Hi, we need a new lead item for the toy-store chain. They re-list every autumn and drop anything that came back broken, so it has to survive real children. I want a remote-control walking Tyrannosaurus for ages 3 and up, 100,000 sets a year. It walks forward on hard floors at 70 mm/s or better (no steering), swings its arms, nods, works its mouth, roars, and lights up its eyes, mouth and back. The remote has five commands: walk, dance, fight, head only and stop. It must work from across a living room.

It runs on 4.5 V from ordinary AA cells (14.5 mm across, 50.5 mm long at most), and the remote takes AAs too. The shelf box leaves 450 x 180 x 320 mm for the dinosaur, and it should stay under 600 g with cells. The remote has to suit a small hand, so 120 x 80 x 40 mm at most. The dinosaur must stand by itself, switched off, wherever it happened to stop. Kids will hold a leg while it runs, twist the arms round and push the head down, and none of that may break it. A foot should take a 20 N shove forwards or backwards. The mouth must close on a finger with less than 5 N. Battery covers open only with a screwdriver, and the screw stays with the cover. EN 71 and EN 62115 apply.

We have our own toolroom, moulding hall, spray and print lines and hand assembly. Around us are the usual suppliers for pressed and turned metal, die casting, springs, wire forming, rubber, circuit boards, motors, textiles and packaging. Show me how you'd build it.

**Design reasoning**

**What the floor and the child ask for**

Three loads matter. To walk, the toy drags its own weight: 490 g is 4.8 N, and with a tenth of that as rolling drag a foot pushes about 0.5 N. A 20 N shove at the sole, 130 mm under the hip, puts 2.6 N m on the hip. The head hangs far forward: head and jaw are estimated at 79 g, about 75 mm ahead of the neck's pivot, which gives 0.06 N m.

**Feet that roll forward and lock backward**

A true step lifts one foot and puts the weight over the other. The foot's inner edge lies about 28 mm off the middle and the centre of mass about 120 mm high, so the body would lean 13 degrees at each step. That invites falls.

Instead each sole hides a 12 mm roller with a ratchet. The leg swinging forward rolls, and the leg swinging back grips and pushes the body. Knees and ankles stay rigid. With 12 degrees of swing each way and 126 mm from hip to roller, a step is about 50 mm, so a crank turn gives 100 mm. The ratchet has 11 teeth, so up to 3.4 mm of each step is lost before it catches.

**Cells in the tail**

A small wheel under the tail's curl is the third support. At mid stride the rollers stand 24 mm ahead of the hip, and the centre of mass is estimated 11 mm ahead of it. That leaves 13 mm before the toy tips on its snout.

The belly is the easy place for three cells, but they weigh 69 g and lie 88 mm behind the hip in the tail. Moving them under the hip would shift the balance by 69 x 88 / 490 = 12 mm and use up nearly all of the margin. So the cells go in the tail, three in a triangle. The tail's shells are PVC, which is about a third denser than ABS and adds to the counterweight. Head and jaw have 1.5 mm walls, against 1.8 mm for torso and limbs.

**One motor, two directions**

"Head only" suggests a second motor. A one-way clutch does the same job: forward running drives everything, and reverse turns only the head's eccentric while the legs stand. Dance and fight are timed mixtures of the two.

A 130-size brushed motor runs at about 7,000 rpm under load. A 24:1 worm and spur pairs of 14 to 42 and 20 to 40 teeth give 144:1, so the crank turns at 49 rpm. The motor gives 0.7 mN m at its best point. With 44% passing the train, that is 0.7 x 144 x 0.44 = 44 mN m at the crank.

The need looks lower:
- The legs' 0.5 N at 126 mm is 63 N mm at the hip. At the shortest lever, 36 mm, that is 1.7 N on the crank pin, or 16 mN m at its 9.3 mm throw.
- The head's 60 N mm over a 14 mm lever and a 1.5 mm eccentric adds 6 mN m.

That makes about 22 mN m. Arms, jaw and the body's rise and fall over its legs must still be added before the margin is known. When the motor stops, the worm should hold the head and keep the crank from turning back, but its lead angle of 5.7 degrees is near the friction angle, so this has to be tested. Forward, the crank can run on through the one-way clutch, and the legs may sink to the end of their stride.

**Crank, rockers and a leg that is held**

Two cranks stand 180 degrees apart on a 4 mm cold-headed steel shaft. Its flats let them go on only that way. Each 5 mm pin runs in the slots of two nylon rockers. One turns the leg from 45.5 mm away and the other the arm from 32.5 mm, so each arm swings against its leg. The leg's rocker turns on a stud of the gearcase and in a bore through the flank.

At stall the crank would see 2.4 x 144 x 0.44 = 152 mN m. A sprung clutch on the middle shaft slips at 75 mN m at the crank, which limits the pin to 8 N at mid stride. At the very ends of the stride the pin's force points through the crank's axis, and the clutch cannot help. There a 20 N shove puts 2.6 N m / 44.5 mm = 58 N on the pin. Its root sees 58 x 1.8 / 12.3 = 8.5 MPa. The rocker's slot sees about 33 MPa, and the leg's square seat in ABS about 20 MPa at its corners.

The arm sits on a ring of twelve teeth under a 17 N spring, and clicks round at about 0.18 N m.

**Head and jaw on bowed rods**

A rigid rod from the eccentric would take a child's full push on the head. This one is bowed nylon at 14 N/mm. It gives 3.2 mm, at 45 N, and then the neck lands on a rib in the chest. The jaw needs no drive of its own: a second rod, anchored in the torso, opens it as the head rises. That rod is a bow spring of 1.6 N/mm in acetal, which keeps the estimated bite under 2 N.

**A skin that leaves the mould**

At 100,000 sets a year, injection moulding suits every plastic piece. A blow-moulded body would be light, but it could not carry bearings, dowels and screw bosses inside. So torso, head, jaw, limbs and tail are half shells that part in their middle planes, and their moulds open sideways. Scales lie on the outside only. They and the folds fade toward the seam, which keeps them free of undercuts. Pads inside torso and legs back the sunk folds, and in head and jaw the inside follows the folds. The toes would lock in such a mould, so each foot is its own piece on one screw.

Eyes, tongue and crest are clear or tinted plastics with 3 mm lamps behind or in them. Gears pair acetal with nylon where they mesh, and the two middle shafts are 2 mm steel pins.

**Wires, sound and the remote**

Infrared should reach across a room. The receiver's dome stands on the skull, clear of the body, but it looks upward, so the range must be measured from every side. The 52 x 26 mm main board has five keyed plugs, and none fits another's socket. The head's leads cross the neck's axis, where nodding hardly moves them. A 0.9 A resettable fuse sits on the plus contact, ahead of the slide switch.

Motor, speaker (28 mm, 8 ohm), switch, lamps, connectors, pins and the 31 equal screws are bought. In the remote the keys press silicone domes on a board, and two AA cells lie behind it.

**Order of assembly and service**

The gearbox is closed first as a unit, with the slip clutch already capped so that no spring has to be held down. Speaker, board, right-hand rockers, right head, gearbox, jaw rod and crest go into the right torso half, and then the plugs. The left head, left rockers and left torso close over them. Teeth, left jaw and tongue follow, and then the limbs from outside. The tail is built apart, plugged in and snapped on. Spare cord coiled in the torso's spigot lets fingers reach the plug when the tail comes off.

**Check against the brief**

- Size: met, about 395 x 157 x 281 mm with the head raised, and about 405 long with it lowered, against 450 x 180 x 320. Remote: met, about 100 x 71 x 36 mm against 120 x 80 x 40.
- Mass: met, about 490 g with cells against 600, an estimate.
- Supply: met, three AA cells in series give 4.5 V. The largest, 14.5 x 50.5 mm, fits the 14.8 mm nest and leaves its spring 3.5 mm.
- Speed: to be tested. It works out at 82 mm/s, or 76 if every step loses a full ratchet tooth, both at 4.2 V; run-down cells will be slower.
- Standing when off: to be tested at every crank position. If it falls as the legs sink, the crank shaft needs a brake. Light 15 g cells would cut the margin to about 8 mm.
- Held leg: to be tested. The clutch protects it except at the ends of the stride.
- 20 N shove: to be tested there, slot and leg seat first.
- Twisted arm, pressed head and bite: to be tested; the bite is estimated under 2 N.
- Motions, lights, roar and five commands: drive, lamps, speaker and keys are drawn, but the boards' components and the controller's program aren't designed yet. Stop is only a command; the switch cuts the power.
- Range: to be tested. Furniture in the way will block infrared.
- Covers: met, one screw each, kept by a nylon washer.
- Drops and long play: to be tested, with an eye on gears, neck leads and thin skin.
- EN 71 and EN 62115: to be tested.
- 100,000 a year: moulding suits it; tools and cycle times are not costed, and must be before tools are ordered.

Known weak spots are the skin, which thins to about 0.8 mm at a few small places under folds, and a 1 mm wall beside one lead hole in the cell tray. Both must be thickened before the moulds are cut.

design.py (build123d, millimetres) builds the pieces and their assembly, and ends with product, the parts list, where each made piece names the folder of its shop programs. Its other words: bodies: what moves as one, the first standing still; joins: how the copies of a body hold; joints: a tree, each at 0 in the pose drawn; holds_by: the pair that keeps a setting, or hand, or load; loops: pins that close a linkage; couples: gears, screws, belts and cables; followers: pushed along until they touch; rolls: how it runs on the floor; cables: drawn only; order: each copy with the way it comes from, and how far; show: about six seconds of the product at work; along: threaded on before the wire is fixed; beside: lies by the product; bends: pressed aside as the other moves; yearly: how many are made in a year; spec: the ratings, loads, sizes and flows of such a product; drives: what moves each axis. Part 1 of 4:

FILE: design.py
"""Remote-control walking Tyrannosaurus. X is forward, Y to the animal's left, and every axis runs along the body's Y."""

import math
from bisect import bisect
from functools import cache
from itertools import accumulate

from build123d import *


# ---- Skeleton
WALL, HEAD_WALL = 1.8, 1.5  # head and jaw are the thinner, for balance
DRAFT, SLIGHT = math.tan(math.radians(1)), math.tan(math.radians(0.7))  # on walls; on bosses, ribs and bores
SHUT_ANGLE = 4  # lean of an edge at which the mould's halves shut on each other
SHUT = math.tan(math.radians(SHUT_ANGLE))
ROOT, CORNER, THIN_CORNER = 0.5, 0.9, 0.7  # inside radii: at the roots of ribs, between walls, and between thin walls
HIP_HEIGHT = 130  # over the foot's datum
SPINE, SPINE_ANGLE = 78, 31  # hip axis to shoulder axis
SHOULDER = (SPINE * math.cos(math.radians(SPINE_ANGLE)), SPINE * math.sin(math.radians(SPINE_ANGLE)))
NECK = (84, 49)  # from the hip axis
JAW = (57, 34)  # from the neck axis
TAIL_ROOT, TAIL_ANGLE = (-57, -33), 33
COLLAR, NECK_RIM, COLLAR_ANGLE = 7, -8, 40  # the chest ends this far ahead of the neck axis, and the neck this far behind it
LEG_Y, ARM_Y = 44.5, 36  # seams of the limbs
HIP_FLOOR, SHOULDER_FLOOR = 25, 28.3  # floors of the recesses in the flank
HEAD_UP, JAW_OPEN, LEFT_ARM_DOWN = 4, 5, 24
CRANK_REACH, CRANK_THROW = 45.5, 9.3  # the crank lies on the spine, this far from the hip
SWING, ARM_SWING = (math.degrees(math.atan(CRANK_THROW / reach)) for reach in (CRANK_REACH, SPINE - CRANK_REACH))

# ---- Forms. A row is a cross-section: x, z of one edge, x, z of the other, half width, fullness toward each edge (2 is an ellipse).
# Relief and folds are (height, half width, x, z, x, z, ...) along a line on the flank; folds and scales are on the outside only.
TORSO = [(-74, -13, -46, -58, 22), (-61, 3, -30, -56, 27, 2.3, 2.4), (-49, 18, -13, -57, 32, 2.4, 2.4), (-34, 32, 6, -58, 36, 2.5, 2.3),
         (-19, 43, 25, -53, 38, 2.6, 2.3), (-4, 52, 39, -39, 39, 2.6, 2.2), (11, 59, 52, -27, 39, 2.6, 2.2), (26, 65, 68, -18, 38, 2.5, 2.2),
         (41, 70, 86, -7, 36, 2.4, 2.2), (55, 74, 100, 9, 32, 2.3), (67, 75, 107, 26, 28.5, 2.3), (73, 78, 111, 33, 27, 2.3)]
TORSO_RELIEF = [(5, 13, -32, -4, -26, 21, -10, 33, 10, 33), (3, 12, 45, 38, 51, 54, 64, 60), (3, 18, 39, 4, 35, 26), (-2, 9, 25, 46, 27, 32),
                (-6, 20, 68, 14, 86, 18), (-5, 18, 40, -34, 34, -42)]
TORSO_FOLDS = [(-1, 3, 24, 46, 20, 34, 24, 24), (-1, 3, 36, 50, 29, 38, 30, 22), (-1, 3, 74, 62, 58, 64, 44, 57, 38, 42, 40, 24),
               (-1, 3, 34, 0, 42, -7, 54, -5, 62, 4), (-1, 3, 33, -8, 42, -14, 56, -10, 67, 0), (-1, 3, 33, -16, 44, -20, 58, -15),
               (-0.9, 3, 47, 20, 46, 8, 50, 0), (-1, 3, -12, 38, -28, 27, -38, 8, -35, -12), (-0.9, 3, -20, 36, -38, 18, -44, 0, -40, -18),
               (-0.9, 3, 72, 68, 82, 48, 98, 27)]
SKIN_ROLLS = [(39, -8, 44, -10.5, 55, -7.5, 64, 2), (43, -17, 57, -12.5, 68, -4), (29, 48, 25, 38), (42, 20, 41, 8, 45, -1), (70, 65, 56, 67, 41, 59, 34, 44)]  # under the ribs, and behind the shoulder
TORSO_FOLDS += [(1.5, 3, *line) for line in SKIN_ROLLS]
THIGH_RECESS = [(-28, 30.5, 28), (33, 30.5, 31), (35.5, -6, 20), (62, -62, 0), (-14, -75, 0), (-28, -12, 20)]  # x, z, corner radius
ARM_RECESS = [(-17, 17, 16), (13, 17, 14), (23, 2, 10), (55, -4, 0), (24, -46, 0), (-17, -19, 20)]  # from the shoulder axis

HEAD = [(-25, 12, 8, -25, 22), (-17, 20, 17, -20, 23.5), (-11, 25, 23, -15, 24), (-4, 37, 29, -5, 24, 2.1, 2.3), (3, 52, 35, 4, 24.5, 2, 2.3),
        (12, 65, 43, 10, 25.5, 2, 2.3), (26, 76, 52, 12, 27, 2.1, 2.3), (43, 86, 61, 12, 29, 2.5), (56, 89, 70, 12, 30, 2.5), (71, 89, 79, 15, 28, 2.5),
        (87, 88, 90, 29, 24, 2.7), (104, 89, 104, 39, 21.5, 2.8), (115, 86, 115, 51, 19.5, 2.6)]
SNOUT = 16
HEAD_RELIEF = [(-6, 11, 66, 73, 70, 74), (-4.5, 12, 87, 76, 96, 76), (5, 6, 50, 84, 66, 85, 81, 83), (4, 5.5, 56, 80, 54, 70, 62, 63, 74, 65),
               (3.5, 8, 44, 79, 43, 71), (2.5, 5, 84, 85, 100, 84, 107, 77, 103, 68), (-2, 5, 116, 77), (-2, 7, 35, 70, 37, 52)]
NECK_FOLDS = [(31, 77, 29, 62, 35, 46), (24, 73, 23, 57, 33, 36), (17, 69, 18, 52, 29, 31, 42, 17), (10, 63, 14, 47, 24, 28, 38, 13), (4, 56, 11, 41, 19, 23, 32, 8),
              (0, 47, 8, 33, 14, 17, 26, 3), (-3, 38, 5, 25, 10, 12, 21, -2)]
HEAD_FOLDS = [(-1.4, 3, *line) for line in NECK_FOLDS] + [(-0.9, 3, 84, 88, 82, 80), (-1.2, 3, 42, 83, 37, 77, 36, 69, 41, 60, 40, 52)]  # and the edges of the skull's plate
HEAD_FOLDS += [(2.2, 3, x, z) for x, z in ((77, 82), (71, 83), (65, 83), (59, 82), (53, 81), (47, 80), (42, 77), (41, 71), (44, 66))]  # studs of the brow
HEAD_FOLDS += [(1.2, 2.5, 112, 73, 111, 79, 116, 82, 121, 79, 120, 74), (-0.8, 2.5, 52, 76, 49, 68, 55, 60, 66, 58, 76, 60)]  # the nostril's rim, and the furrow round the eye's
HEAD_PADS = [(-1.1, 13, 59, 72, 66, 66, 74, 66), (-0.7, 10, 38, 78, 38, 62), (-0.4, 13, 88, 74, 112, 76), (-0.4, 24, 18, 0, 12, 26, 36, 54)]  # inside eye socket, temple, snout and neck
LIP = [(138, 77, 0), (118, 64.5, 25), (101, 61.5, 40), (89, 61.5, 6), (77, 50.5, 3)]
CHEEK, CHEEK_FLOOR, CHEEK_GAP = 16.5, 19.5, 1.0
THROAT = 17  # radius of the head between the cheeks
EYE, EYE_SIZE, EYE_TILT = (68, 73), (13, 9.5), 20

JAW_ROWS = [(-17, 24, -17, -19, 27, 3), (-5, 25, -5, -22, 30, 3), (8, 23, 8, -26, 30.5, 2.9), (21, 17, 21, -26, 29, 2.7), (34, 11, 34, -25, 26, 2.6),
            (48, 5, 48, -27, 23, 2.6), (59, 3, 59, -28, 20, 2.7), (66, 2, 66, -27, 16.5, 2.7)]
CHIN = 9
JAW_RELIEF = [(1.5, 14, 0, -2, 14, -10), (-1.2, 6, 22, -8, 32, -16)]
JAW_FOLDS = [(-1, 3, *line) for line in ((2, 10, 14, -6, 30, -18), (-6, 4, 6, -10, 20, -21), (14, 2, 28, -10, 42, -19), (-11, -2, -1, -13, 10, -21), (24, -5, 38, -14, 52, -20))]
GUM = [(85, -12.5, 0), (52, -10.5, 60), (29, -4, 30), (6.5, CHEEK, 12)]

LEG = [(30, 0, -26, 0), (32, -16, -21, -19), (32, -34, -12, -36), (33, -52, -8, -46), (28, -65, -15, -53), (13, -75, -24, -63),
       (0, -82, -31, -73), (-8, -90, -41, -81), (-11, -96, -39, -94), (-12, -103, -37, -103), (-12, -109, -37, -109)]
LEG_OUT = (16, 17, 16, 16, 17, 16, 14, 13, 12, 12, 12)  # depth of the outer and the inner shell at each row
LEG_IN = (16.5, 16.5, 16, 14.5, 13.5, 13, 13, 13, 12, 12, 12)
LEG_RELIEF = [(4, 12, 13, 10, 16, -20, 17, -50), (-2, 12, -12, 0, -6, -34), (1.5, 8, 23, -57), (2, 9, -7, -63, -19, -71), (1.5, 6, -33, -83)]
LEG_FOLDS = [(-1, 3, -8, -47, 5, -55, 13, -65), (-0.8, 3, 30, -46, 18, -48), (-0.8, 3, 30, -38, 20, -40), (-0.8, 3, -23, -67, -5, -79),
             (-0.8, 3, -31, -77, -11, -88), (-0.8, 3, -36, -94, -13, -96), (-0.8, 3, -10, -30, 0, -31), (-0.8, 3, -17, -20, -4, -21)]
THIGH_FOLDS = [(-0.8, 2.5, x0, z, x1, z - 2) for x0, x1, z in ((-22, -6, 4), (-22, -5, -4), (-20, -4, -12), (-8, 3, -39), (20, 30, -6), (21, 31, -14), (22, 31, -22), (22, 31, -30))]  # outer side only
ANKLE, ANKLE_HEIGHT = -24.5, 25
SOLE, HEEL_ANGLE = 2, 28
INSTEP = [(0, -15.5, 37, -16, 22), (6, -15, 33, -15, 19), (12, -14.3, 25.5, -13.5, 15), (18, -13.3, 18.5, -12.4, 12.6), (ANKLE_HEIGHT, -12.4, 12.4, -11.9, 11.9)]
TOES = [(-12, 53, 1), (13, 48, 0.85), (46, 45, 1)]  # angle outward, length from the ankle, size
TOE = [(-36, 8, 19), (-27, 8.5, 15.5), (-18, 8, 14), (-12, 8, 14), (-9.5, 6, 11.5), (-4, 4.5, 7.5)]  # from the claw's tip: x, half width, height
SCUTES = range(-33, -12, 5)  # furrows across each toe

ARM = [(14, 6, -14, -6), (18, 0, -9, -16), (21, -6, 0, -23), (25, -8, 14, -28), (32, -9, 31, -27), (43, -7, 46, -21), (53, -3, 58, -15), (60, 2, 66, -11)]
ARM_OUT = (9, 10, 10, 10, 9.5, 8, 6.5, 5.5)
ARM_IN = (7, 7, 7, 7, 7, 6.5, 6, 5)
ARM_RELIEF = [(2, 10, -2, 2, 2, -8), (1.5, 7, 15, -8), (-1.5, 5, 24, -10, 20, -18), (1.5, 8, 32, -16, 42, -14)]
ARM_FOLDS = [(-0.6, 2, x, -4 + (x - 50) * 0.5, x + 4, -18 + (x - 50) * 0.5) for x in (49, 53, 57, 61)]
FINGERS = [[(55, -1, 60, -7, 3.8), (65, 6, 70, 0, 3.8), (71, 9, 74.5, 4, 3.4), (72.5, 9, 75, 5, 2.6), (75, 10, 77, 7, 2)],
           [(59, -6, 61, -13, 3.8), (70, -2, 72, -9.5, 3.8), (77, 0, 78, -6.5, 3.4), (78.5, -0.5, 79.5, -5.5, 2.6), (81.5, 0, 82, -3.5, 2)]]  # each steps down to its claw
FINGER_FOLDS = [[(-1.2, 1.6, x - 3, z + 4, x + 3, z - 4) for x, z in ((64.5, 1), (67.5, 3), (70.5, 5))], [(-1.2, 1.6, x - 1, z + 4, x + 1, z - 4) for x, z in ((68, -7), (71.5, -5.5), (75, -4))]]

TAIL = [(-121, 28, -120, 32, 2.2), (-129, 23, -133, 31, 4.2), (-133, 16, -146, 20, 6.5), (-130, 9, -145, -2, 8.5), (-121, 6, -126, -16, 11),
        (-103, 6, -104, -20, 13.5, 2.2, 2.5), (-85, 9.5, -85, -22.5, 17.5, 2.2, 2.9), (-69, 13, -69, -23.5, 19.5, 2.2, 3.1), (-43, 18, -43, -24.5, 20.5, 2.2, 3),
        (-22, 22, -22, -25, 21.5, 2.3, 2.7), (4, 27, 4, -26.5, 23, 2.3, 2.4)]
TAIL_WALL, DOOR_TOP = 2.4, -12.1  # wall of the curl, through which the shell is fed
TIP_POCKET = [(-142, 22, 1), (-135.5, 18.5, 1), (-128.5, 26.5, 1), (-130, 29, 1), (-136.5, 27.5, 1)]  # cores the tip
TAIL_WHEEL, TAIL_WHEEL_SIZE, STUB = (-135, -8.2), (11, 3.6), (2.4, 2.2)  # diameter and width of the wheel, and of its stub axles
GRAIN, FURROW = 7, 0.12  # pitch of the scales, and depth between them as a part of it
PAD, PAD_HALF = 0.8, 5  # inside torso and legs a pad backs each fold: its height as a part of the fold's depth, and its half width
DOME = [(0.34, 0.94, 0.94), (0.64, 0.77, 0.76), (0.82, 0.58, 0.55), (0.93, 0.4, 0.3), (1, 0.22, 0)]  # run, breadth and height of a form's round end
LEAN = 0.05  # draft of the skin at its seam
TAIL_SPIKES = [(-25, 19, 0), (-19, 28, 2), (-13, 24.5, 1.5), (-7, 32, 2), (-0.5, 30, 1), (-0.5, 23, 0)]
CREST_POINTS, CREST_HIGH, CREST_LOW, CREST_KEEL, CREST_HALF = 12, 10, 2, 10, 2.1
CREST_FROM, CREST_TO = 0.06, 0.95  # along the back
FLUTES, FLUTE = ((0.25, 0.38, 5.5), (0.47, 0.45, 7.5), (0.69, 0.53, 5.5)), (0.9, 0.3)  # on each point: foot and head along it, and height; width and depth
CREST_LAMPS, CREST_PINS, CREST_BELOW, CREST_LAMP_Y = (0.22, 0.54, 0.8), (0.14, 0.67, 0.88), 6.5, 0.5
CREST_HOLE, CREST_FLOAT = 2.7, 0.5  # the middle pin locates the crest; the rear one lies in a slot and the front one in a wide hole, with this much more room each way
UPPER_ROW = [(128, 0), (127, 5), (122, 11), (113, 15.5), (101, 18), (88, 21), (77, 24)]  # x, y of the line of teeth
UPPER_TEETH = (9.5, 9, 8.5, 8.5, 8, 8, 7.5, 7.5, 7, 6.5, 7.5, 6.5, 5.5, 4.5)  # lengths, from the front
LOWER_ROW = [(71, 0), (70, 5.5), (65, 12), (55, 17), (41, 21), (27, 24)]
LOWER_TEETH = (9, 8.5, 8, 8, 8, 7.5, 7.5, 7, 7, 7, 6.5, 6)
TOOTH = [(-0.5, 1), (0.3, 0.95), (0.7, 0.68), (1, 0.22)]  # part of the length, part of the size
TOOTH_SIZE, GUM_STRIP = (2.45, 1.7), (2.1, 1.1)  # half length and half thickness; half width and thickness
TONGUE = [(26, 17.5, 19), (35, 16, 16), (46, 14, 12), (56, 11.5, 10), (62, 9, 10.5)]  # x, half width, height over TONGUE_BASE
TONGUE_BASE = -12.5
UPPER_TAB, LOWER_TAB, TAB = (127, 70), (70, -11.3), (1.6, 6, 2.4)  # each row of teeth has a tab in the seam: length, width, height
TONGUE_PEGS = [(36, -5.6), (56, -10.4)]  # where they enter the jaw
EYE_SEAT = 17.5
BEAD, BEAD_D, BEAD_HIGH, BEAD_PITCH = (71.5, 86.3), 5, 7.8, 1.9  # foot of the receiver, whose dark dome stands above the skull
MOUTH_LAMP = (JAW[0] + THROAT - HEAD_WALL, 44)

# ---- Fastening
SCREW_D, SCREW_L, SCREW_HEAD = 2.6, 8, 4.9
PILOT, CLEAR, WELL, SEAT = 2.1, 2.9, 5.4, 1.8  # holes for the thread, the shank and the head; floor under the head
ARM_SEAT = 2.4  # keeps the screw off the floor of the forearm's short boss
BOSS, PIN, STOUT_PIN, PIN_L, GUSSET = 5.2, 2.6, 4, 3.5, 1.2
PLAY, LEAD_IN = 0.2, 0.5
RETAINER, RETAINER_BOSS = (2.2, 5, 0.3), 7.2  # bore, outside and thickness of the nylon washer that keeps a battery door's screw on the door
TORSO_SCREWS = [(-10, 17), (-22, 4), (-8, -42), (78, 18)]  # under the left thigh and arm
TORSO_PINS = [(-39, -44), (36, -33), (92, 12)]
HEAD_SCREWS = [(63, 23.5), (46, 30)]  # under the left cheek
THROAT_WEB = (64.5, 20.8)  # ties the first boss to the wall
MOUTH_CORNER = (73.5, 51.5)  # a post fills the corner where the walls of mouth and cheek meet
HEAD_PINS = [(112, 76), (44, 74), (14, 52), (31, 14)]
JAW_PINS = [(30, -17), (58, -19)]
LEG_SCREWS, LEG_PINS = [(-10, -68), (-29, -97)], [(2, 18), (20, -50), (-6, -24)]
FOOT_SCREW = (-21.5, -110.5)  # from the inner side, through the foot into the ankle
ARM_SCREWS, ARM_PINS = [(47, -13)], [(15, -16)]
TAIL_PINS = [(-27, 13.6), (-106, -7), (-136, 5)]

# ---- Drive. The gearbox's X runs from the hip to the shoulder, and its origin is the crank.
# At 4.2 V the motor gives 0.7 N mm at its best and 2.4 stalled; greased, the train passes 44% of it. The crank turns 49 times a minute, and each turn walks 100 mm.
CASE = [(14, 14, 13), (-26, 14, 10), (-52, 4.5, 0), (-52, -0.9, 0), (-64.2, -0.9, 0), (-64.2, -16.3, 0), (14, -16.3, 13)]  # inside
CASE_HALF, CASE_WALL, LUG_D, LUG_HIGH = 13, 1.5, 8, 2.6
CASE_SCREWS, CASE_PINS, CASE_MOUNTS = [(-55, -20.8), (-15, 18.5), (-32, -20.8)], [(-40.6, 7), (-9.5, -14.7)], [(0, 22), (-61, 4.8)]
BRACKET_FROM, BRACKET_Y, BRACKET_HALF = 15.8, 8.5, (9, 6.5)  # it carries the shoulder's stud; half width at its root and at the stud
FINE, COARSE, BACKLASH = 0.5, 0.6, 0.1  # modules
WHEEL_TEETH, PINION_TEETH, SLIP_WHEEL_TEETH, SLIP_PINION_TEETH, CLUTCH_TEETH = 24, 14, 42, 20, 40
RATIO = WHEEL_TEETH * SLIP_WHEEL_TEETH / PINION_TEETH * CLUTCH_TEETH / SLIP_PINION_TEETH
SLIP_AT = (-COARSE * (SLIP_PINION_TEETH + CLUTCH_TEETH) / 2, 0)
WHEEL_AT = (SLIP_AT[0] - FINE * (PINION_TEETH + SLIP_WHEEL_TEETH) / 2, 0)
WORM_D, WORM_L, WORM_START, MOTOR_SHAFT_L = 5, 8.8, 2.2, 9  # pitch diameter, length, distance from the motor's face
MOTOR_AT = (-39, -(FINE * WHEEL_TEETH + WORM_D) / 2 - 0.05)
MOTOR_D, MOTOR_FLATS, MOTOR_L, MOTOR_BOSS, MOTOR_TABS = 20.1, 15.1, 25, 6.1, 6.6  # size 130
SHAFT, SHAFT_L, SHAFT_BOSS = 2, 28, 5.2
CRANK_SHAFT, CRANK_FLAT, CRANK_SHAFT_END = 4, 1.4, 14.4  # diameter, axis to flat, half length
WHEEL_Y, SLIP_Y, CLUTCH_Y = (-1.6, 1.6, 7), (-10.4, -3.8, 1.2, 3.5, 6.5, 8.1), (-8.5, -6, -3.4, 0, 3.2, 8.5)  # levels of the faces on each shaft
SLIP_SLEEVE, CAP_SEAT, CAP_D, CAP_FLOOR, SLIP_SPRING_Y = 4.6, 4.2, 7, 0.8, (-7.6, -1.3)
SLIP_WEB, CLUTCH_WEB = (6.6, 17, 1.3), (13, 19.5, 1.5)  # the recesses in these gears' faces: inside, outside, depth
SLIP_RIDGE = [(-1.2, 0), (-0.25, -0.8), (0.25, -0.8), (1.2, 0)]  # sections of the clutches' teeth
RAMP_RIDGE = [(0, 0), (0.1, 1.2), (0.7, 1.2), (4, 0)]
DOG_HUB, DOG_RAMPS = 5.6, (1.5, 7)  # the hub round the dog's bore; from where to where its ramps run outward
CLICK_RIDGE, CLICKS = [(-0.8, 0), (-0.1, 0.8), (0.1, 0.8), (0.8, 0)], 12  # a forced arm clicks round at 0.18 N m, which puts 8 N on the crank's pin
CLICK_POST, CLICK_SEAT, CLICK_L, WASHER = 7, 3.4, 7, (3.2, 9, 0.8)  # the arm's post, the floor under its spring, that spring's fitted length
JOURNAL, CRANK_PIN, CRANK_Y = 7, 5, (13.4, 15.6, 22.6)
ROCKER_Y, ROCKER_THICK, HUB, HUB_L, HUB_BORE, HUB_BORE_L, KEY, KEY_L = HIP_FLOOR - 9, 2.8, 13, 9.3, 8, 7.4, 9, 5
ARM_ROCKER_Y, ROCKER_HALF = ROCKER_Y + SHOULDER_FLOOR - HIP_FLOOR, (8.5, 6.5)  # half width at the hub and at the tip
HIP_RIBS, THIGH_RIB_ANGLE, FLANK_RIB, HIP_RING = 6, -78, 24, 31  # ribs round the hip, in thigh and flank; the ring on which a strained thigh lands
ECCENTRIC, ECCENTRIC_D, ECCENTRIC_ANGLE = 1.5, 10, 8
HEAD_PIN, ANCHOR, JAW_PIN = (10.3, -12.3), (62, 53), (-4.5, 9)  # pins of the rods, on head, torso and jaw
HEAD_ROD_Y, JAW_ROD_Y, ROD_THICK = -5.7, -1, 2
ROD_WIDE, ROD_FLANGE, ROD_BOW_FROM, ROD_BOW, ROD_BOW_WIDE = 7, 1.5, 23, 12, 3.4  # outside the gearbox the head rod is a bow spring of 14 N/mm
NECK_STOP, NECK_STOP_SPAN = 12.5, (-31, -21)  # a head that is pressed down so many degrees lands on a rib in the chest
BOW, BOW_WIDE = 12, 2.8  # the jaw rod is a bow spring of 1.6 N/mm
NECK_STUD, NECK_PAD, JAW_STUD = 7, 24.3, 5
ROLLER_D, TYRE_Y, TYRE_EDGE, DRUM, DRUM_Y = 12, (-3.9, 1.3), 1.2, 8, -4.2
RATCHET_Y, RATCHET_TEETH, RATCHET_ROOT, RATCHET_TIP = (1.4, 4.2), 11, 3.6, 4.6
ROLLER = (ANKLE + 15, 4.5 - HIP_HEIGHT)  # at mid stride it is 24 ahead of the hip and 13 ahead of the centre of mass, so the tail wheel stays down
GATE_AT, GATE_WELL = (2.35, 0), (1.8, 0.6)  # the pocket in the ratchet's face that takes the gate's stub: place; diameter and depth
PAWL_AT, PAWL_ANGLE, PAWL_TILT, AXLE_L = (-3.6, 8.8), 50, 15, 12
FORK_HALF, FORK_WALL, FORK_SLANT = (8, 6.8), 1.5, math.tan(math.radians(40))  # the ankle's spigot, which holds the roller
SPIGOT, STUD_AT, STUD_D = (12.5, 19, 9), -10.5, 5  # the tail's seat: length, half width, half height
SNAP_THICK, SNAP_GAP, SNAP_CATCH, SNAP_RAMP = 1.4, 0.1, 0.8, 25  # the two studs hold the tail to 200 N

# ---- Electrics
CELL_D, CELL_L, CELL_PITCH = 14.3, 50.3, 14.8  # AA, IEC LR6
STRIP, COIL_L, COIL_D = 0.4, 3.7, 5.5
DIMPLE_D, DIMPLE = 2.3, 1.1  # it stands proud of the rails and meets a cell's pip wherever the cell lies, or centres a spring
BAY_L = CELL_L + COIL_L + DIMPLE + 2 * STRIP
BAY_FRONT, BAY_Z, TRAY_WALL = -14.5, -12, 1.3
BAY_REAR, CELL_RISE = BAY_FRONT - BAY_L, CELL_PITCH * math.sin(math.radians(60))
DOOR, DOOR_SCREW, TONGUE_THICK = (-81, -13.5), -76, 1.5
PLATE_HALF, PLATE_HIGH, TAG, SLANT_EDGE, STEP, BARB = 3.8, 4.5, (2.4, 3.5), -2.2, 1.2, 0.3
LEAD_WAYS = 1, 2  # how far the holes for the tray's leads stand from its front and its rear wall
RIBBON, RIBBON_END = (8, 0.15), 6  # width and thickness; its free end
FUSE_D, FUSE_THICK, FUSE_PITCH, FUSE_LEADS = 7.4, 3, 5.1, (5.5, 3)
SOCKET, PLUG = (12, 7.4, 5.6), (8, 5.8, 4)  # the tail cord's connector: length, width, height
SLACK_AT, SLACK_RADIUS, SLACK_PITCH, SLACK_TURNS = (-6.2, 5.5), 4.6, 3.4, 2.75  # the spare length of each of its leads, coiled beside the plug
SWITCH_AT, SWITCH_SIZE, SWITCH_TRAVEL = (-91, -19.5), (11, 5.8, 5), 3
SPEAKER_AT, SPEAKER_Y, SPEAKER_D = (13, -31), -16, 28
VENT_RADIUS, VENT_ANGLES = 28, range(38, 80, 8)
BOARD_AT, BOARD_SIZE, BOARD_Y, BOARD_THICK, BOARD_HOLES = (0, -32.5), (52, 26), -8, 1.6, [(-22, 0), (22, 0)]
LEAD_PITCH, LEAD_HOLE = 2.54, 0.9
LIGHTS = "crest_1", "crest_2", "crest_3", "eyes", "tongue"
# JST wire-to-board headers: pitch, body beyond the end pins, body before and behind the row, height, height with the plug, hole
HEADERS = {"XH": (2.5, 2.45, 2.35, 3.4, 7, 9.8, 1), "PH": (2, 1.95, 1.7, 2.8, 6, 8, 0.75), "ZH": (1.5, 1.5, 1.3, 2.2, 4.5, 5.6, 0.73)}
LIGHT_POLES = [light + end for light in LIGHTS for end in ("", "_back")]
CONNECTORS = {"Supply": ("XH", (-21, -9.5), ["minus", "plus"]), "Motor": ("PH", (-21, 9), ["motor_a", "motor_b"]), "Speaker": ("ZH", (21.5, -10), ["speaker_a", "speaker_b"]),
              "Crest": ("ZH", (-3, 10), LIGHT_POLES[:6]), "Head": ("ZH", (13, 10), [*LIGHT_POLES[6:], "sensor_back", "sensor_plus", "sensor"])}  # no plug fits another's socket
BOARD_PADS = {pole: (x + HEADERS[series][0] * (k - (len(poles) - 1) / 2), z, series) for series, (x, z), poles in CONNECTORS.values() for k, pole in enumerate(poles)}
SLEEVE_L, SLEEVE_BORE, SLEEVE_Y, SLEEVE_ANGLE = 24, 3, 6, 45  # round the head's leads, across the neck's axis

# ---- Remote: drawn face along Y, with Z toward the user
REMOTE_AT, REMOTE_TURN = (-92, -88), 45
ROCK = [(-45, 17, -45, -19, 13, 3), (-38, 26, -38, -27, 15, 3.4), (-30, 34, -30, -31, 16, 3.8), (-21, 35, -21, -33, 16, 4), (-10, 32, -10, -35, 16, 4),
        (0, 31, 0, -35, 16, 4), (12, 33, 12, -33, 16, 4), (24, 36, 24, -31, 16, 4), (33, 32, 33, -29, 15.5, 3.6), (43, 22, 43, -21, 13.5, 3)]
ROCK_ENDS, ROCK_BASE, ROCK_DEEP = (5, 7), 17.5, 1.3
KEYS = {"Forward": [(-35, -10), (-30, -12.5), (-23, -9.5), (-18, -3), (-17.5, 6.5), (-21.5, 9), (-28.5, 5.5), (-34, -2.5)],
        "Dance": [(-6.5, -22.5), (-2, -19.5), (1, -7.5), (-1, -1), (-6.5, 0.5), (-12, -2.5), (-14, -10.5), (-11.5, -19)],
        "Fight": [(18, -18), (20.5, -15), (19.5, -4.5), (16, 1), (8.5, 3), (4.5, 0), (6, -7.5), (12, -15)],
        "Head": [(31.5, -5), (37, -1.5), (35.5, 5.5), (28.5, 14.5), (23, 18), (20, 14.5), (21.5, 9), (20.5, 3.5), (24.5, -1.5)],
        "Stop": [(-9.5, 8.5), (-1, 9), (7.5, 8.5), (9.5, 14.5), (11.5, 19.5), (7.5, 23), (-2, 23.5), (-10.5, 22), (-14, 17.5), (-12.5, 13)]}
KEY_CENTRES = {name: (round(sum(x for x, _ in edge) / len(edge)), round(sum(z for _, z in edge) / len(edge))) for name, edge in KEYS.items()}
KEY_CROWN = [(0, 1), (5.2, 0.98), (6.3, 0.96), (7.1, 0.91), (7.6, 0.83), (7.9, 0.7), (8, 0.5)]  # height over the flange, size
KEY_STOP, KEY_FLANGE, KEY_TRAVEL, KEY_GAP = 10, 1.2, 1.2, 0.3
KEY_FEET = {"Forward": (6, 2), "Dance": (6, 2), "Fight": (2, 6), "Head": (8, 3), "Stop": (3, 8)}  # the corners that carry them, all over the board
DOME_PRELOAD, DOME_OVERTRAVEL = 0.2, 0.5
INDICATOR, EMITTER = (0.5, 4.5), (0, -35 + WALL)
REMOTE_BOARD, REMOTE_BOARD_Y, REMOTE_POSTS = (-35, 35, -17.5, 21.8), 4.2, [(-22, 15.5), (27, -12)]
REMOTE_SCREWS = [(-22, -24), (18, -24.5), (-23, 25), (24, 25.5)]
REMOTE_CELL_Y, REMOTE_DOOR, REMOTE_DOOR_SCREW = -8.7, (-30, 38.5, 16.4, 1.5), 33.8  # door: from, to, half width, thickness
DOOR_TAB = 2.3  # how far the door's tab hooks under the shell
REMOTE_PADS = {"plus": (-32, 17.5), "minus": (-32, 14), "emitter_a": (4, -15), "emitter_b": (7, -15)}


# ---- Sculpting
def rounded(row, depth, way):
    """Rows that close a form with a dome, `depth` beyond this row."""
    xa, za, xb, zb, w, na, nb = row
    x, z, span, out = (xa + xb) / 2, (za + zb) / 2, math.hypot(xb - xa, zb - za), []
    for run, wide, high in DOME:
        dx, dz = (za - zb) * way * depth * run / span, (xb - xa) * way * depth * run / span
        out.append((x + (xa - x) * wide + dx, z + (za - z) * wide + dz, x + (xb - x) * wide + dx, z + (zb - z) * wide + dz, w * high, 2 + (na - 2) * high, 2 + (nb - 2) * high))
    return out


def even(rows, step):
    """Rows at even steps, on curves that pass through the given ones without overshoot."""
    steps = [math.hypot(max(math.dist(a[:2], b[:2]), math.dist(a[2:4], b[2:4])), a[4] - b[4]) for a, b in zip(rows, rows[1:])]
    rates = [[(v - u) / h for u, v in zip(a, b)] for a, b, h in zip(rows, rows[1:], steps)]
    slopes = [rates[0], *([2 * p * q / (p + q) if p * q > 0 else 0 for p, q in zip(a, b)] for a, b in zip(rates, rates[1:])), rates[-1]]
    run, count, out = [0, *accumulate(steps)], max(round(sum(steps) / step), 24), []
    for i in range(count):
        k = bisect(run, s := run[-1] * i / count) - 1
        t, h = (s - run[k]) / steps[k], steps[k]
        out.append([(1 + 2 * t) * (1 - t) ** 2 * a + t * (1 - t) ** 2 * h * p + t * t * (3 - 2 * t) * b + t * t * (t - 1) * h * q
                    for a, b, p, q in zip(rows[k], rows[k + 1], slopes[k], slopes[k + 1])])
    return out + [rows[-1]]


def inward(rows, wall):
    """The same rows, one wall further in."""
    out = []
    for k, (xa, za, xb, zb, w, na, nb) in enumerate(rows):
        p, q, span = rows[max(k - 1, 0)], rows[min(k + 1, len(rows) - 1)], math.hypot(xb - xa, zb - za)
        ex, ez = (xb - xa) / span, (zb - za) / span
        ahead = [abs((q[i] - p[i]) * ez - (q[i + 1] - p[i + 1]) * ex) for i in (0, 2)]
        a, b = (wall * min(math.dist(p[i:i + 2], q[i:i + 2]) / run, 1.5) for i, run in zip((0, 2), ahead))
        out.append((xa + ex * a, za + ez * a, xb - ex * b, zb - ez * b, w - wall * min(math.hypot(1, 2 * (q[4] - p[4]) / sum(ahead)), 1.5), na, nb))
    return out


def swell(x, z, relief):
    """Height of the relief at a place on the flank."""
    total = 0
    for height, reach, *line in relief:
        xs, zs = line[::2], line[1::2]
        if not (min(xs) - reach < x < max(xs) + reach and min(zs) - reach < z < max(zs) + reach):
            continue
        spots, near = list(zip(xs, zs)), reach
        for (x0, z0), (x1, z1) in zip(spots, spots[1:] or spots):
            t = min(max(((x - x0) * (x1 - x0) + (z - z0) * (z1 - z0)) / ((x1 - x0) ** 2 + (z1 - z0) ** 2 or 1), 0), 1)
            near = min(near, math.hypot(x - x0 - t * (x1 - x0), z - z0 - t * (z1 - z0)))
        total += height * (1 - (near / reach) ** 2) ** 2
    return total


def pads(folds):
    """The relief of a shell's inside that keeps the wall under these folds."""
    return [(PAD * height, PAD_HALF, *line) for height, _, *line in folds if height < 0]


def furrow(x, z, pitch):
    """Depth of the hide's pattern: scales in staggered, uneven courses, with furrows between them."""
    i, j = round(x / pitch), round(z / pitch)
    near = sorted(math.hypot(x / pitch - a - 0.25 * math.sin(7 * a + 11 * b) - b % 2 * 0.4, z / pitch - b - 0.25 * math.sin(13 * a + 5 * b))
                  for a in range(i - 2, i + 2) for b in range(j - 1, j + 2))
    return FURROW * pitch * max(1 - (near[1] - near[0]) / 0.5, 0) ** 2


def faired(points):
    return [points[0], *(tuple((a + b * 4 + c) / 6 for a, b, c in zip(*three)) for three in zip(points, points[1:], points[2:])), points[-1]]


def form(rows, ends, inset=0.0, relief=(), folds=(), grain=0, step=2.5):
    """Half of a sculpted link, standing on y = 0: a surface through its rows, `inset` under the skin, closed by domes as deep as `ends`.
    It rises from its seam without an undercut, so that it leaves a mould along Y."""
    rows = [(*r[:5], *(r[5:] or (2.3,)) * 2)[:7] for r in rows]
    rows = inward(rows, inset) if inset else rows
    step = grain / 4 if grain and not inset else step
    rows, grid = even(rounded(rows[0], ends[0] - inset, -1)[::-1] + rows + rounded(rows[-1], ends[1] - inset, 1), step), []
    count = max(round(max(math.dist(r[:2], r[2:4]) * 0.6 + 1.5 * r[4] for r in rows) / step), 14)
    for row, (xa, za, xb, zb, w, na, nb) in enumerate(rows):
        half, fine, points = math.hypot(xb - xa, zb - za) / 2, [], []
        for k in range(121):
            c, n = math.cos(k * math.pi / 120), na if k < 60 else nb
            rise = math.sin(k * math.pi / 120) ** (2 / n) if 0 < k < 120 else 0
            fine.append((-(half - min(LEAN * w, half / 4) * rise) * math.copysign(abs(c) ** (2 / n), c), rise))
        run = [0, *accumulate(math.hypot(b[0] - a[0], (b[1] - a[1]) * w) for a, b in zip(fine, fine[1:]))]
        for k in range(count + 1):
            i = min(bisect(run, s := run[-1] * k / count), 120) - 1
            u, rise = (a + (b - a) * (s - run[i]) / (run[i + 1] - run[i]) for a, b in zip(fine[i], fine[i + 1]))
            x, z, fade = (xa + xb + (xb - xa) * u / half) / 2, (za + zb + (zb - za) * u / half) / 2, min(rise / 0.7, 1) * min(w / 8, 1)
            hide = 0 if inset else (swell(x, z, folds) - (grain and furrow(x, z, grain))) * min(max(min(row, len(rows) - 1 - row) - 4, 0) / 4, 1)
            points.append((x, rise * w + (swell(x, z, relief) + hide) * fade * fade * (3 - 2 * fade), z))
        grid.append(faired(points))
    skin = Face.make_surface_from_array_of_points([faired(line) for line in zip(*grid)], tol=0, min_deg=3, max_deg=3)
    return Solid(Shell([skin, Face(skin.outer_wire())]))


# ---- Plain solids, drawn along Y
def shaped(points, grow=0.0):
    """The corners (x, z, radius) of an outline, moved outward by `grow`."""
    turn = math.copysign(1, sum(a[0] * b[1] - a[1] * b[0] for a, b in zip(points, points[1:] + points[:1])))
    out = []
    for a, b, c in zip(points[-1:] + points[:-1], points, points[1:] + points[:1]):
        p, u, v = Vector(b[:2]), (Vector(b[:2]) - Vector(a[:2])).normalized(), (Vector(c[:2]) - Vector(b[:2])).normalized()
        side, radius = u.cross(v).Z, b[2] if len(b) > 2 else 0
        p += Vector(u.Y + v.Y, -u.X - v.X) * (turn * grow / (1 + u.dot(v)))
        out.append((p, u, v, radius and max(radius + grow * turn * math.copysign(1, side), 0.3), abs(side) / (1 + u.dot(v))))
    return out


def outline(points, y, grow=0.0):
    """A closed wire of lines and arcs in the plane at y."""
    spot, corners, edges = lambda p: Vector(p.X, y, p.Y), [], []
    for p, u, v, radius, tangent in shaped(points, grow):
        middle = p + (v - u).normalized() * radius * (math.hypot(1, tangent) - 1) if radius else None
        corners.append((p - u * radius * tangent, middle, p + v * radius * tangent))
    for (first, middle, last), after in zip(corners, corners[1:] + corners[:1]):
        if middle is not None:
            edges.append(Edge.make_three_point_arc(spot(first), spot(middle), spot(last)))
        edges.append(Edge.make_line(spot(last), spot(after[0])))
    return Wire(edges)


def prism(points, y0, y1, grow=0.0, draft=DRAFT):
    """An outline drawn from y0 to y1; it narrows on the way by the draft, or widens if that is negative."""
    if not draft:
        return Solid.extrude(Face(outline(points, y0, grow)), (0, y1 - y0, 0))
    return Solid.make_loft([outline(points, y0, grow), outline(points, y1, grow - draft * abs(y1 - y0))], ruled=True)


def oblong(x0, x1, z0, z1, radius=0):
    return [(x0, z0, radius), (x1, z0, radius), (x1, z1, radius), (x0, z1, radius)]


def block(x0, x1, y0, y1, z0, z1):
    return Solid.make_box(x1 - x0, y1 - y0, z1 - z0, Plane((x0, y0, z0)))


def post(at, d, y0, y1, draft=DRAFT):
    """A round pin along Y, `d` across at y0, that narrows toward y1 by the draft."""
    plane, length = Plane((at[0], y0, at[1]), x_dir=(1, 0, 0), z_dir=(0, y1 - y0, 0)), abs(y1 - y0)
    return Solid.make_cone(d / 2, d / 2 - draft * length, length, plane) if draft else Solid.make_cylinder(d / 2, length, plane)


def peg(at, d, y0, y1, lead=0.4, draft=SLIGHT):
    """A pin with a lead-in at y1."""
    end = y1 - math.copysign(lead, y1 - y0)
    return post(at, d, y0, end, draft).fuse(post(at, d - 2 * draft * abs(end - y0), end, y1, 1))


def riser(x0, x1, y0, y1, z0, z1, draft=SLIGHT):
    """A block that has these sizes at z0, and narrows toward z1 by the draft."""
    return UPRIGHT * prism(oblong(x0, x1, -y1, -y0), z0, z1, draft=draft)


def place(at=(0, 0), angle=0, y=0):
    """A frame at (x, z) whose X points `angle` degrees upward."""
    return Location((at[0], y, at[1]), (0, -angle, 0))


def along_line(ends, y):
    """A frame at the first of two places, whose X points to the second."""
    (x0, z0), (x1, z1) = ends
    return place((x0, z0), math.degrees(math.atan2(z1 - z0, x1 - x0)), y)


def spot(frame, x, z):
    p = (frame * Pos(x, 0, z)).position
    return p.X, p.Z


def polar(radius, angle):
    return radius * math.cos(math.radians(angle)), radius * math.sin(math.radians(angle))


def oval(at, size, angle, y0, y1, draft=-DRAFT):
    rings = [Edge.make_ellipse(*(d / 2 - draft * (y - y0) for d in size), Plane((0, y, 0), (1, 0, 0), (0, 1, 0))) for y in (y0, y1)]
    return place(at, angle) * Solid.make_loft([Wire([ring]) for ring in rings], ruled=True)


def funnel(at, d, y, way=1, lead=LEAD_IN):
    """The lead-in of a hole that begins at y and runs along Y, or against it."""
    return post(at, d + 2 * lead, y, y + way * (lead + 0.2), 1)


def seam_hole(x, d, z0, z1):
    """Half of a hole that runs along Z in a shell's seam."""
    return Solid.make_cylinder(d / 2, z1 - z0, Plane((x, 0, z0))).cut(BELOW)


def turned(profile):
    """A body of revolution about Z through (radius, z)."""
    return Solid.revolve(Face(Wire.make_polygon([(r, 0, z) for r, z in profile])), 360, Axis.Z)


def flipped(shape):
    return shape.mirror(Plane.XZ)


def whole(half):
    return half.fuse(flipped(half))


def off_level(edges, y=0.0):
    return [edge for edge in edges if abs(edge.center().Y - y) > 0.01]


def eased(solid, radius, y=0.0):
    """A solid with its edges rounded, but for those on the level y."""
    return solid.fillet(radius, off_level(solid.edges(), y))


def hollow_for(points, floor, top, inset, radius):
    """The recess for a limb or a cheek, with a round between floor and wall; `inset` gives the same wall from inside."""
    hollow = prism(points, floor - inset, top, inset, -DRAFT)
    return hollow.fillet(radius + inset, hollow.faces().sort_by(Axis.Y)[0].edges())


def clear_of(edges, solids):
    return [edge for edge in edges if all(solid.distance_to(edge @ 0.5) > 0.01 for solid in solids)]


def walled(room, walls, radius, posts=()):
    """A shell's room without these walls, and with a round where they meet the shell; the rounds run out on the posts."""
    rest = room.cut(*walls, *posts).solid()
    return rest.fillet(radius, clear_of(off_level(new_edges(room, *walls, *posts, combined=rest)), posts))


def roots_of(ribs, edges, bosses):
    """Of these edges, those along which one of the ribs meets the shell's wall."""
    return clear_of([edge for edge in edges if edge.length > 2 * WALL and sum(rib.distance_to(edge @ 0.5) < 0.01 for rib in ribs) == 1], bosses)


def with_roots(solid, roots):
    """A shell, its skin or its room, with those of the ribs' roots rounded that lie on it."""
    middles = [root @ 0.5 for root in roots]
    edges = [edge for edge in solid.edges() for middle in [edge @ 0.5] if any((middle - other).length < 0.01 for other in middles)]
    return solid.fillet(ROOT, edges) if edges else solid


UPRIGHT = Location((0, 0, 0), (90, 0, 0))  # turns Y into Z
ALONG_Y, ALONG_X = Location((0, 0, 0), (-90, 0, 0)), Location((0, 0, 0), (0, 90, 0))  # turn Z into Y, and into X
OVER = Location((0, 0, 0), (180, 0, 0))
FAR, DEEP = 400, 60
BELOW = block(-FAR, FAR, -FAR, 0, -FAR, FAR)  # all that lies beyond a half shell's seam
TAIL_FRAME = place(TAIL_ROOT, TAIL_ANGLE)
GEARBOX = place(polar(CRANK_REACH, SPINE_ANGLE), SPINE_ANGLE)
BOARD_FRAME = GEARBOX * place(BOARD_AT)
BACK = Edge.make_spline([(row[0], 0, row[1]) for row in TORSO])


# ---- Bosses of the half shells, which grow toward the skin by their draft
def boss(at, hole=PILOT, start=0.0, deep=12, d=BOSS):
    return post(at, d, start, DEEP, -SLIGHT).cut(post(at, hole + 0.04, start, start + deep, SLIGHT))


def well(at, seat=SEAT):
    """The hole for a screw, from the outside."""
    return post(at, WELL, seat, DEEP, -SLIGHT).fuse(post(at, CLEAR, -1, seat, 0))


def well_wall(at):
    return post(at, WELL + 2.4, 0, DEEP, -SLIGHT)


def dowel(at, male, low=0.0, high=0.0, d=PIN, deep=12):
    """One of two posts that meet in a pin, and leave room on it from y = low to high; the male one is on the right."""
    if male:
        return post(at, d + 1.6, -low, DEEP, -SLIGHT).fuse(peg(at, d, -low, -high - PIN_L))
    return boss(at, d + 0.12, high, deep, d + 2.6)


def gusset(at, angle, x0, x1, start):
    """A rib that braces a post along `angle`."""
    return place(at, angle) * prism(oblong(x0, x1, -GUSSET / 2, GUSSET / 2), start, DEEP, draft=-SLIGHT)


def half_shell(skin, room, inside, way, roots=()):
    """What a mould needs of a half shell: its skin, the room in it, what stands beyond the seam and the roots that are rounded; mirrored if `way` is negative."""
    proud = [solid & BELOW for solid in inside if solid.bounding_box().min.Y < -0.01]
    turn = flipped if way < 0 else lambda shape: shape
    return turn(skin), turn(room), [turn(solid) for solid in proud], [turn(edge) for edge in roots]


def shell(skin, room, proud, roots=()):
    with BuildPart() as half:
        add(skin)
        add(room, mode=Mode.SUBTRACT)
        if proud:
            add(proud)
        if roots:
            add(with_roots(half.solid(), roots), mode=Mode.REPLACE)
    return half.part


# ---- Torso
def on_back(t, height):
    p, way = BACK @ t, BACK % t
    return p.X - way.Z * height, p.Z + way.X * height


def crest_lamp(t):
    """A lamp's frame: it stands under the keel and shines up into the crest."""
    way = BACK % t
    return place(on_back(t, -CREST_KEEL - 1), math.degrees(math.atan2(way.Z, way.X)), CREST_LAMP_Y)

@cache
def torso_form(inset=0.0):
    hide = form(TORSO, (8, 8), inset, TORSO_RELIEF + pads(TORSO_FOLDS) * bool(inset), TORSO_FOLDS, GRAIN, 4)
    hollows = [hollow_for(THIGH_RECESS, HIP_FLOOR, DEEP, inset, CORNER), place(SHOULDER) * hollow_for(ARM_RECESS, SHOULDER_FLOOR, DEEP, inset, CORNER),
               TAIL_FRAME * prism(oblong(-40, 0, -50, 50), -1, 50, inset, -DRAFT)]
    return walled(hide, hollows, CORNER) if inset else hide.cut(*hollows)


def hub_bearings():
    """Place, inner end and outer end of the flank's two plain bearings."""
    return [(at, floor - HUB_L + ROCKER_THICK + 0.6, floor) for at, floor in (((0, 0), HIP_FLOOR), (SHOULDER, SHOULDER_FLOOR))]


def spigot_end():
    """What is cut from the end of the tail's spigot, so that it leans."""
    return Pos(-SPIGOT[0], 0, 0) * Rot(0, 0, -SHUT_ANGLE) * block(-10, 0, -5, 25, -15, 15)


@cache
def torso_skin():
    """The outside that both halves share."""
    length, wide, high = SPIGOT
    stud = post((STUD_AT, 0), STUD_D, wide - 0.5, wide + SNAP_GAP + SNAP_CATCH).cut(Pos(STUD_AT - STUD_D / 2, wide, 0) * Rot(0, 0, SNAP_RAMP) * block(-1, STUD_D, 0, 3, -4, 4))
    with BuildPart() as skin:
        add(torso_form())
        add(place(NECK, COLLAR_ANGLE) * prism(oblong(COLLAR, 40, -50, 50), -1, 50, draft=-DRAFT), mode=Mode.SUBTRACT)
        add([TAIL_FRAME * prism(oblong(-length - 1, 1, -high, high), 0, wide, draft=SLIGHT).cut(spigot_end()), TAIL_FRAME * stud,
             TAIL_FRAME * block(STUD_AT - STUD_D / 2 - 0.5, 2 - length, wide - SNAP_THICK, wide, -4.8, 4.8)])  # the tail's spigot, with a snap stud
        fillet([edge for edge in off_level(skin.edges(Select.NEW)) if (TAIL_FRAME.inverse() * edge).center().X > -1], ROOT)
        add([*(TAIL_FRAME * block(-length - 2, 0.2, wide - 2, wide + 1, z - 0.6, z + 0.6) for z in (-5.4, 5.4)),  # slits that let it spring
             *(post(at, HUB + PLAY + 0.05, mouth_y - 1, floor + 1, -SLIGHT) for at, mouth_y, floor in hub_bearings())], mode=Mode.SUBTRACT)
    return skin.part


@cache
def torso_half(side):
    left, (length, wide, high) = side > 0, SPIGOT
    stations = [CREST_FROM - 0.002 + (CREST_TO - CREST_FROM + 0.004) * k / 8 for k in range(9)]
    crest_slot = [on_back(t, 3) for t in stations] + [on_back(t, -5) for t in stations[::-1]]
    bore = prism(oblong(-length - 2, 0.5, 1.5 - high, high - 1.5, THIN_CORNER), 0, wide - SNAP_THICK, draft=SLIGHT).cut(spigot_end())
    nose = prism(oblong(-length - 2.5, 4 - length, 2.5 - high, high - 2.5), 0, wide - SNAP_THICK, draft=SHUT)  # of the core, under the snap's tip
    stop, (low, top) = place(NECK, HEAD_UP - NECK_STOP + COLLAR_ANGLE), NECK_STOP_SPAN
    sound = [(0, 0)] + [polar(4.6, 60 * k) for k in range(6)] + [polar(9, 30 * k + 15) for k in range(12)]
    with BuildPart() as skin:
        add(torso_skin())
        if left:
            add([well(at) for at in TORSO_SCREWS] + [post(polar(VENT_RADIUS, angle), 2, 20, 27, -SLIGHT) for angle in VENT_ANGLES], mode=Mode.SUBTRACT)
        else:
            add([post((SPEAKER_AT[0] + x, SPEAKER_AT[1] + z), 2.4, 15, 40, -SLIGHT) for x, z in sound], mode=Mode.SUBTRACT)
    inside = [(well_wall if left else boss)(at) for at in TORSO_SCREWS] + [dowel(at, not left) for at in TORSO_PINS]
    inside += [dowel(spot(GEARBOX, *at), not left, -LUG_HIGH, LUG_HIGH, STOUT_PIN, 32) for at in CASE_MOUNTS]
    inside += [dowel(on_back(t, -CREST_BELOW), not left, -CREST_HALF, CREST_HALF) for t in CREST_PINS]
    inside += [dowel(ANCHOR, not left, JAW_ROD_Y - PLAY, JAW_ROD_Y + ROD_THICK + PLAY)]
    inside += [post(at, HUB + 3.4, mouth_y, DEEP, -SLIGHT) for at, mouth_y, _ in hub_bearings()]
    inside += [gusset((0, 0), SPINE_ANGLE + 360 / HIP_RIBS * k, HUB / 2 + 1, FLANK_RIB, ROCKER_Y + ROCKER_THICK + 0.8) for k in range(HIP_RIBS)]
    inside += [post(NECK, NECK_STUD + 3, NECK_PAD + PLAY, DEEP).fuse(peg(NECK, NECK_STUD, NECK_PAD + 1, NECK_PAD - 6)).cut(post(NECK, NECK_STUD - 3, NECK_PAD - 6, NECK_PAD + 2))]
    ribs = [gusset(spot(GEARBOX, *CASE_MOUNTS[0]), SPINE_ANGLE + 90, STOUT_PIN / 2 + 0.4, 30, CASE_HALF + 0.5),
            stop * prism(oblong(NECK_RIM - 1.5, NECK_RIM, low, top), 0, DEEP, draft=-SLIGHT), stop * gusset((NECK_RIM, top - 2.5), 180, 1, 11.2, 0)]  # the neck's stop, braced on a screw's boss
    if not left:
        inside += [boss(spot(BOARD_FRAME, *at), start=-BOARD_Y, deep=12) for at in BOARD_HOLES]
        ribs += [post(SPEAKER_AT, SPEAKER_D + 2.8, -SPEAKER_Y - 2.5, DEEP, -DRAFT).cut(post(SPEAKER_AT, SPEAKER_D + 0.3, 10, -SPEAKER_Y, 0), post(SPEAKER_AT, SPEAKER_D - 3, 10, DEEP))]
    with BuildPart() as room:
        add(torso_form(WALL))
        add(inside + ribs, mode=Mode.SUBTRACT)
        roots = roots_of(ribs, off_level(room.edges(Select.NEW)), inside)
        add([prism(crest_slot, 0, CREST_HALF + 0.05, draft=0), TAIL_FRAME * bore.fuse(nose), *(funnel(at, HUB + PLAY + 0.1, mouth_y) for at, mouth_y, _ in hub_bearings()),
             TAIL_FRAME * block(0, 3, 0, SOCKET[1] / 2 + 0.1, -SOCKET[2] / 2 - 0.1, SOCKET[2] / 2 + 0.1)])  # the socket's window
    return half_shell(skin.part, room.part, inside + ribs, side, roots)


def make_torso_left():
    return shell(*torso_half(1))


def make_torso_right():
    return shell(*torso_half(-1))


def lamp_trough(t):
    return crest_lamp(t) * Solid.make_cylinder(1.53, 5.3).fuse(block(-1.53, 1.53, 0, 4, 0, 5.3), block(-2.1, 2.1, -4, 4, -1, 1))


def make_crest():
    step, edge = (CREST_TO - CREST_FROM) / CREST_POINTS, []
    for k in range(CREST_POINTS):
        edge += [(*on_back(CREST_FROM + step * k, CREST_LOW), 2.5 if k else 0), (*on_back(CREST_FROM + step * (k + 0.45), CREST_HIGH), 2.2)]
    edge += [on_back(CREST_TO, CREST_LOW), on_back(CREST_TO, -2.5)] + [(*on_back(CREST_TO - step * (k or 0.6), -CREST_KEEL), 5 * (k == CREST_POINTS)) for k in range(0, CREST_POINTS + 1, 2)]
    flutes = [(on_back(CREST_FROM + step * (k + foot), 1), on_back(CREST_FROM + step * (k + head), high)) for k in range(CREST_POINTS) for foot, head, high in FLUTES]
    rear, middle, front = (on_back(t, -CREST_BELOW) for t in CREST_PINS)
    with BuildPart() as crest:
        add(prism(edge, 0, CREST_HALF, draft=0.2))
        add([along_line(ends, CREST_HALF) * prism(oblong(0, math.dist(*ends), -FLUTE[0] / 2, FLUTE[0] / 2), 0, -FLUTE[1], draft=1) for ends in flutes], mode=Mode.SUBTRACT)
        mirror(about=Plane.XZ)
        add([lamp_trough(t) for t in CREST_LAMPS], mode=Mode.SUBTRACT)
        add([post(middle, CREST_HOLE, -3, 3, 0), post(front, CREST_HOLE + 2 * CREST_FLOAT, -3, 3, 0)], mode=Mode.SUBTRACT)
        with BuildSketch(Plane.XZ):
            with Locations(rear):
                SlotCenterToCenter(2 * CREST_FLOAT, CREST_HOLE, math.degrees(math.atan2(middle[1] - rear[1], middle[0] - rear[0])))
        extrude(amount=3, both=True, mode=Mode.SUBTRACT)
    return crest.part


# ---- Head
def mouth(inset=0.0):
    x, z = JAW
    corners = LIP + [(x + THROAT, LIP[-1][1], 0), (x + THROAT, z - THROAT, THROAT - 0.5), (x - 8, z - THROAT, 4), (x - 14, z - 34, 0), (LIP[0][0], z - 34, 0)]
    return prism(corners, 0, 45, inset, -DRAFT)


@cache
def head_form(inset=0.0):
    (x, z), r = JAW, CHEEK + CHEEK_GAP
    cheek = [(x + 30, z + r - 1, 0), (x - r, z + r, r - 0.5), (x - r, z - 9, r - 4), (x - 5, z - 36, 0), (x + 30, z - 36, 0)]
    hide = form(HEAD, (8, SNOUT), inset, HEAD_RELIEF + (HEAD_FOLDS + HEAD_PADS) * bool(inset), HEAD_FOLDS, GRAIN - 1)  # the thin wall follows the folds
    hollows = [mouth(inset), hollow_for(cheek, CHEEK_FLOOR, 45, inset, THIN_CORNER)]
    return walled(hide, hollows, THIN_CORNER, [post(MOUTH_CORNER, 5, 15, 45, -SLIGHT)]) if inset else hide.cut(*hollows)


def tab(at, way):
    """The tab of a row of teeth, which points up or down from the mouth's edge."""
    (x, z), (long, wide, high) = at, TAB
    return riser(x - long / 2, x + long / 2, -wide / 2, wide / 2, z - way * 0.5, z + way * high, 0.05)


def tab_notch(at):
    (x, z), (long, wide, high) = at, TAB
    return prism(oblong(x - long / 2, x + long / 2, z - high, z + high), 0, wide / 2 + 0.05, 0.05, 0)


@cache
def head_skin():
    """The outside that both halves share."""
    arc = place(JAW, math.degrees(math.atan2(JAW_PIN[1], JAW_PIN[0])) - JAW_OPEN + 9)
    with BuildPart() as skin:
        add(head_form())
        add(place(angle=COLLAR_ANGLE) * prism(oblong(-40, NECK_RIM, -50, 50), -1, 50, draft=-DRAFT), mode=Mode.SUBTRACT)
        add([post((0, 0), NECK_STUD + 4, 21, NECK_PAD), oval(EYE, [d + 2.4 for d in EYE_SIZE], EYE_TILT, EYE_SEAT - 1.5, EYE_SEAT + 0.8, DRAFT)])
        add([post((0, 0), NECK_STUD + PLAY, NECK_PAD + 1, 15, SLIGHT), post(JAW, JAW_STUD + PLAY, 21, 12, SLIGHT), post(EYE, 3.05, 12, 20, 0),
             oval(EYE, [d + 0.1 for d in EYE_SIZE], EYE_TILT, EYE_SEAT, 30), arc * prism(oblong(6.9, 13.1, -5.3, 5.3, 3), 15, 22, draft=-SLIGHT),
             *(place(JAW) * prism(oblong(r, r + 1.7, 6, 15.5), CHEEK_FLOOR + 0.1, CHEEK_FLOOR - 0.5, draft=1) for r in range(6, 16, 2))], mode=Mode.SUBTRACT)  # with the sinews of the mouth's corner
    return skin.part


@cache
def head_half(side):
    left, (x, z) = side > 0, BEAD
    skin = head_skin().cut(*(well(at) for at in HEAD_SCREWS)) if left else head_skin()
    inside = [(well_wall if left else boss)(at) for at in HEAD_SCREWS] + [dowel(at, not left) for at in HEAD_PINS]
    low, high = HEAD_ROD_Y - ROD_FLANGE - PLAY, HEAD_ROD_Y + ROD_THICK + ROD_FLANGE + PLAY
    inside += [dowel(HEAD_PIN, not left, low, high, STOUT_PIN, 4.2), gusset(HEAD_PIN, 10, -7, 25, high + 4.5 if left else 0.5 - low), post((0, 0), NECK_STUD + 3, NECK_PAD - 6, DEEP, -DRAFT),
               post(JAW, JAW_STUD + 2.8, CHEEK_FLOOR - 4.5, DEEP, -DRAFT), oval(EYE, [d + 2 for d in EYE_SIZE], EYE_TILT, EYE_SEAT - 1.5, DEEP),
               prism(oblong(x - 3, x + 3, z - 1.05, z - 0.05), 0.8, 30, draft=-SLIGHT)]  # the receiver's shelf
    inside += [] if left else [post(THROAT_WEB, 3.4, 0, DEEP, -SLIGHT)]
    with BuildPart() as room:
        add(head_form(HEAD_WALL))
        add(inside, mode=Mode.SUBTRACT)
        add([seam_hole(x, BEAD_D + 0.1, z, z + 8), tab_notch(UPPER_TAB), Solid.make_cylinder(1.53, 5, Plane((MOUTH_LAMP[0] - 1, 0, MOUTH_LAMP[1]), z_dir=(1, 0, 0))).cut(BELOW)])
    return half_shell(skin, room.part, inside, side)


def make_head_left():
    return shell(*head_half(1))


def make_head_right():
    return shell(*head_half(-1))


def make_eye():
    with BuildPart() as eye:
        for wall, mode in ((0, Mode.ADD), (1.1, Mode.SUBTRACT)):
            long, high = (size / 2 - wall for size in EYE_SIZE)
            add(Solid.make_loft([Wire([Edge.make_ellipse(long * wide, high * wide, Plane((0, high * run, 0), (1, 0, 0), (0, 1, 0)))]) for run, wide, _ in [(0, 1, 1), *DOME[:-1], (0.99, 0.14, 0)]]), mode=mode)
    return eye.part


def tooth_row(line, lengths, edge, way):
    """The left half of a row of teeth that point up or down from an edge of the mouth, and the band that they stand in."""
    curve = Edge.make_spline([(x, y, 0) for x, y in line], [(0, 1, 0), (-1, 0.25, 0)])
    edge, teeth, (half, _) = sorted(p[:2] for p in edge), [], GUM_STRIP
    for k, length in enumerate(lengths):
        t = (k + 0.5) / (len(lengths) + 0.1)
        p, along = curve @ t, curve % t
        (x0, z0), (x1, z1) = edge[(i := bisect(edge, (p.X, 0))) - 1], edge[i]
        root = z0 + (z1 - z0) * (p.X - x0) / (x1 - x0)
        teeth.append(Solid.make_loft([Wire([Edge.make_ellipse(*(r * size for r in TOOTH_SIZE), Plane((p.X, p.Y, root + way * length * part), along, (0, 0, 1)))]) for part, size in TOOTH]))
    sides = [Edge.make_spline([curve @ (k / 12) + (curve % (k / 12)).cross(Vector(0, 0, out)) for k in range(13)]) for out in (half, -half)]
    band = Face(Wire([*sides, *(Edge.make_line(sides[0] @ t, sides[1] @ t) for t in (0, 1))]))
    return teeth, Solid.extrude(band.moved(Pos(0, 0, -50)), (0, 0, 150))


def make_upper_teeth():
    teeth, band = tooth_row(UPPER_ROW, UPPER_TEETH, LIP, -1)
    with BuildPart() as row:
        add((band & block(70, 140, 0, 40, 45, 80)).cut(mouth(-GUM_STRIP[1])))
        add(teeth)
        add(mouth(), mode=Mode.INTERSECT)
        mirror(about=Plane.XZ)
        add(tab(UPPER_TAB, 1))
    return row.part


# ---- Jaw, in two halves
def gum(inset=0.0):
    return prism(GUM + [(-CHEEK, CHEEK, CHEEK - 0.5), (-CHEEK, -8.5, CHEEK - 4), (0, -35, 0), (GUM[0][0], -35, 0)], 0, 40, 0.3 - inset)


@cache
def jaw_form(inset=0.0):
    return form(JAW_ROWS, (6, CHIN), inset, JAW_RELIEF + JAW_FOLDS * bool(inset), JAW_FOLDS, GRAIN - 1) & gum(inset)
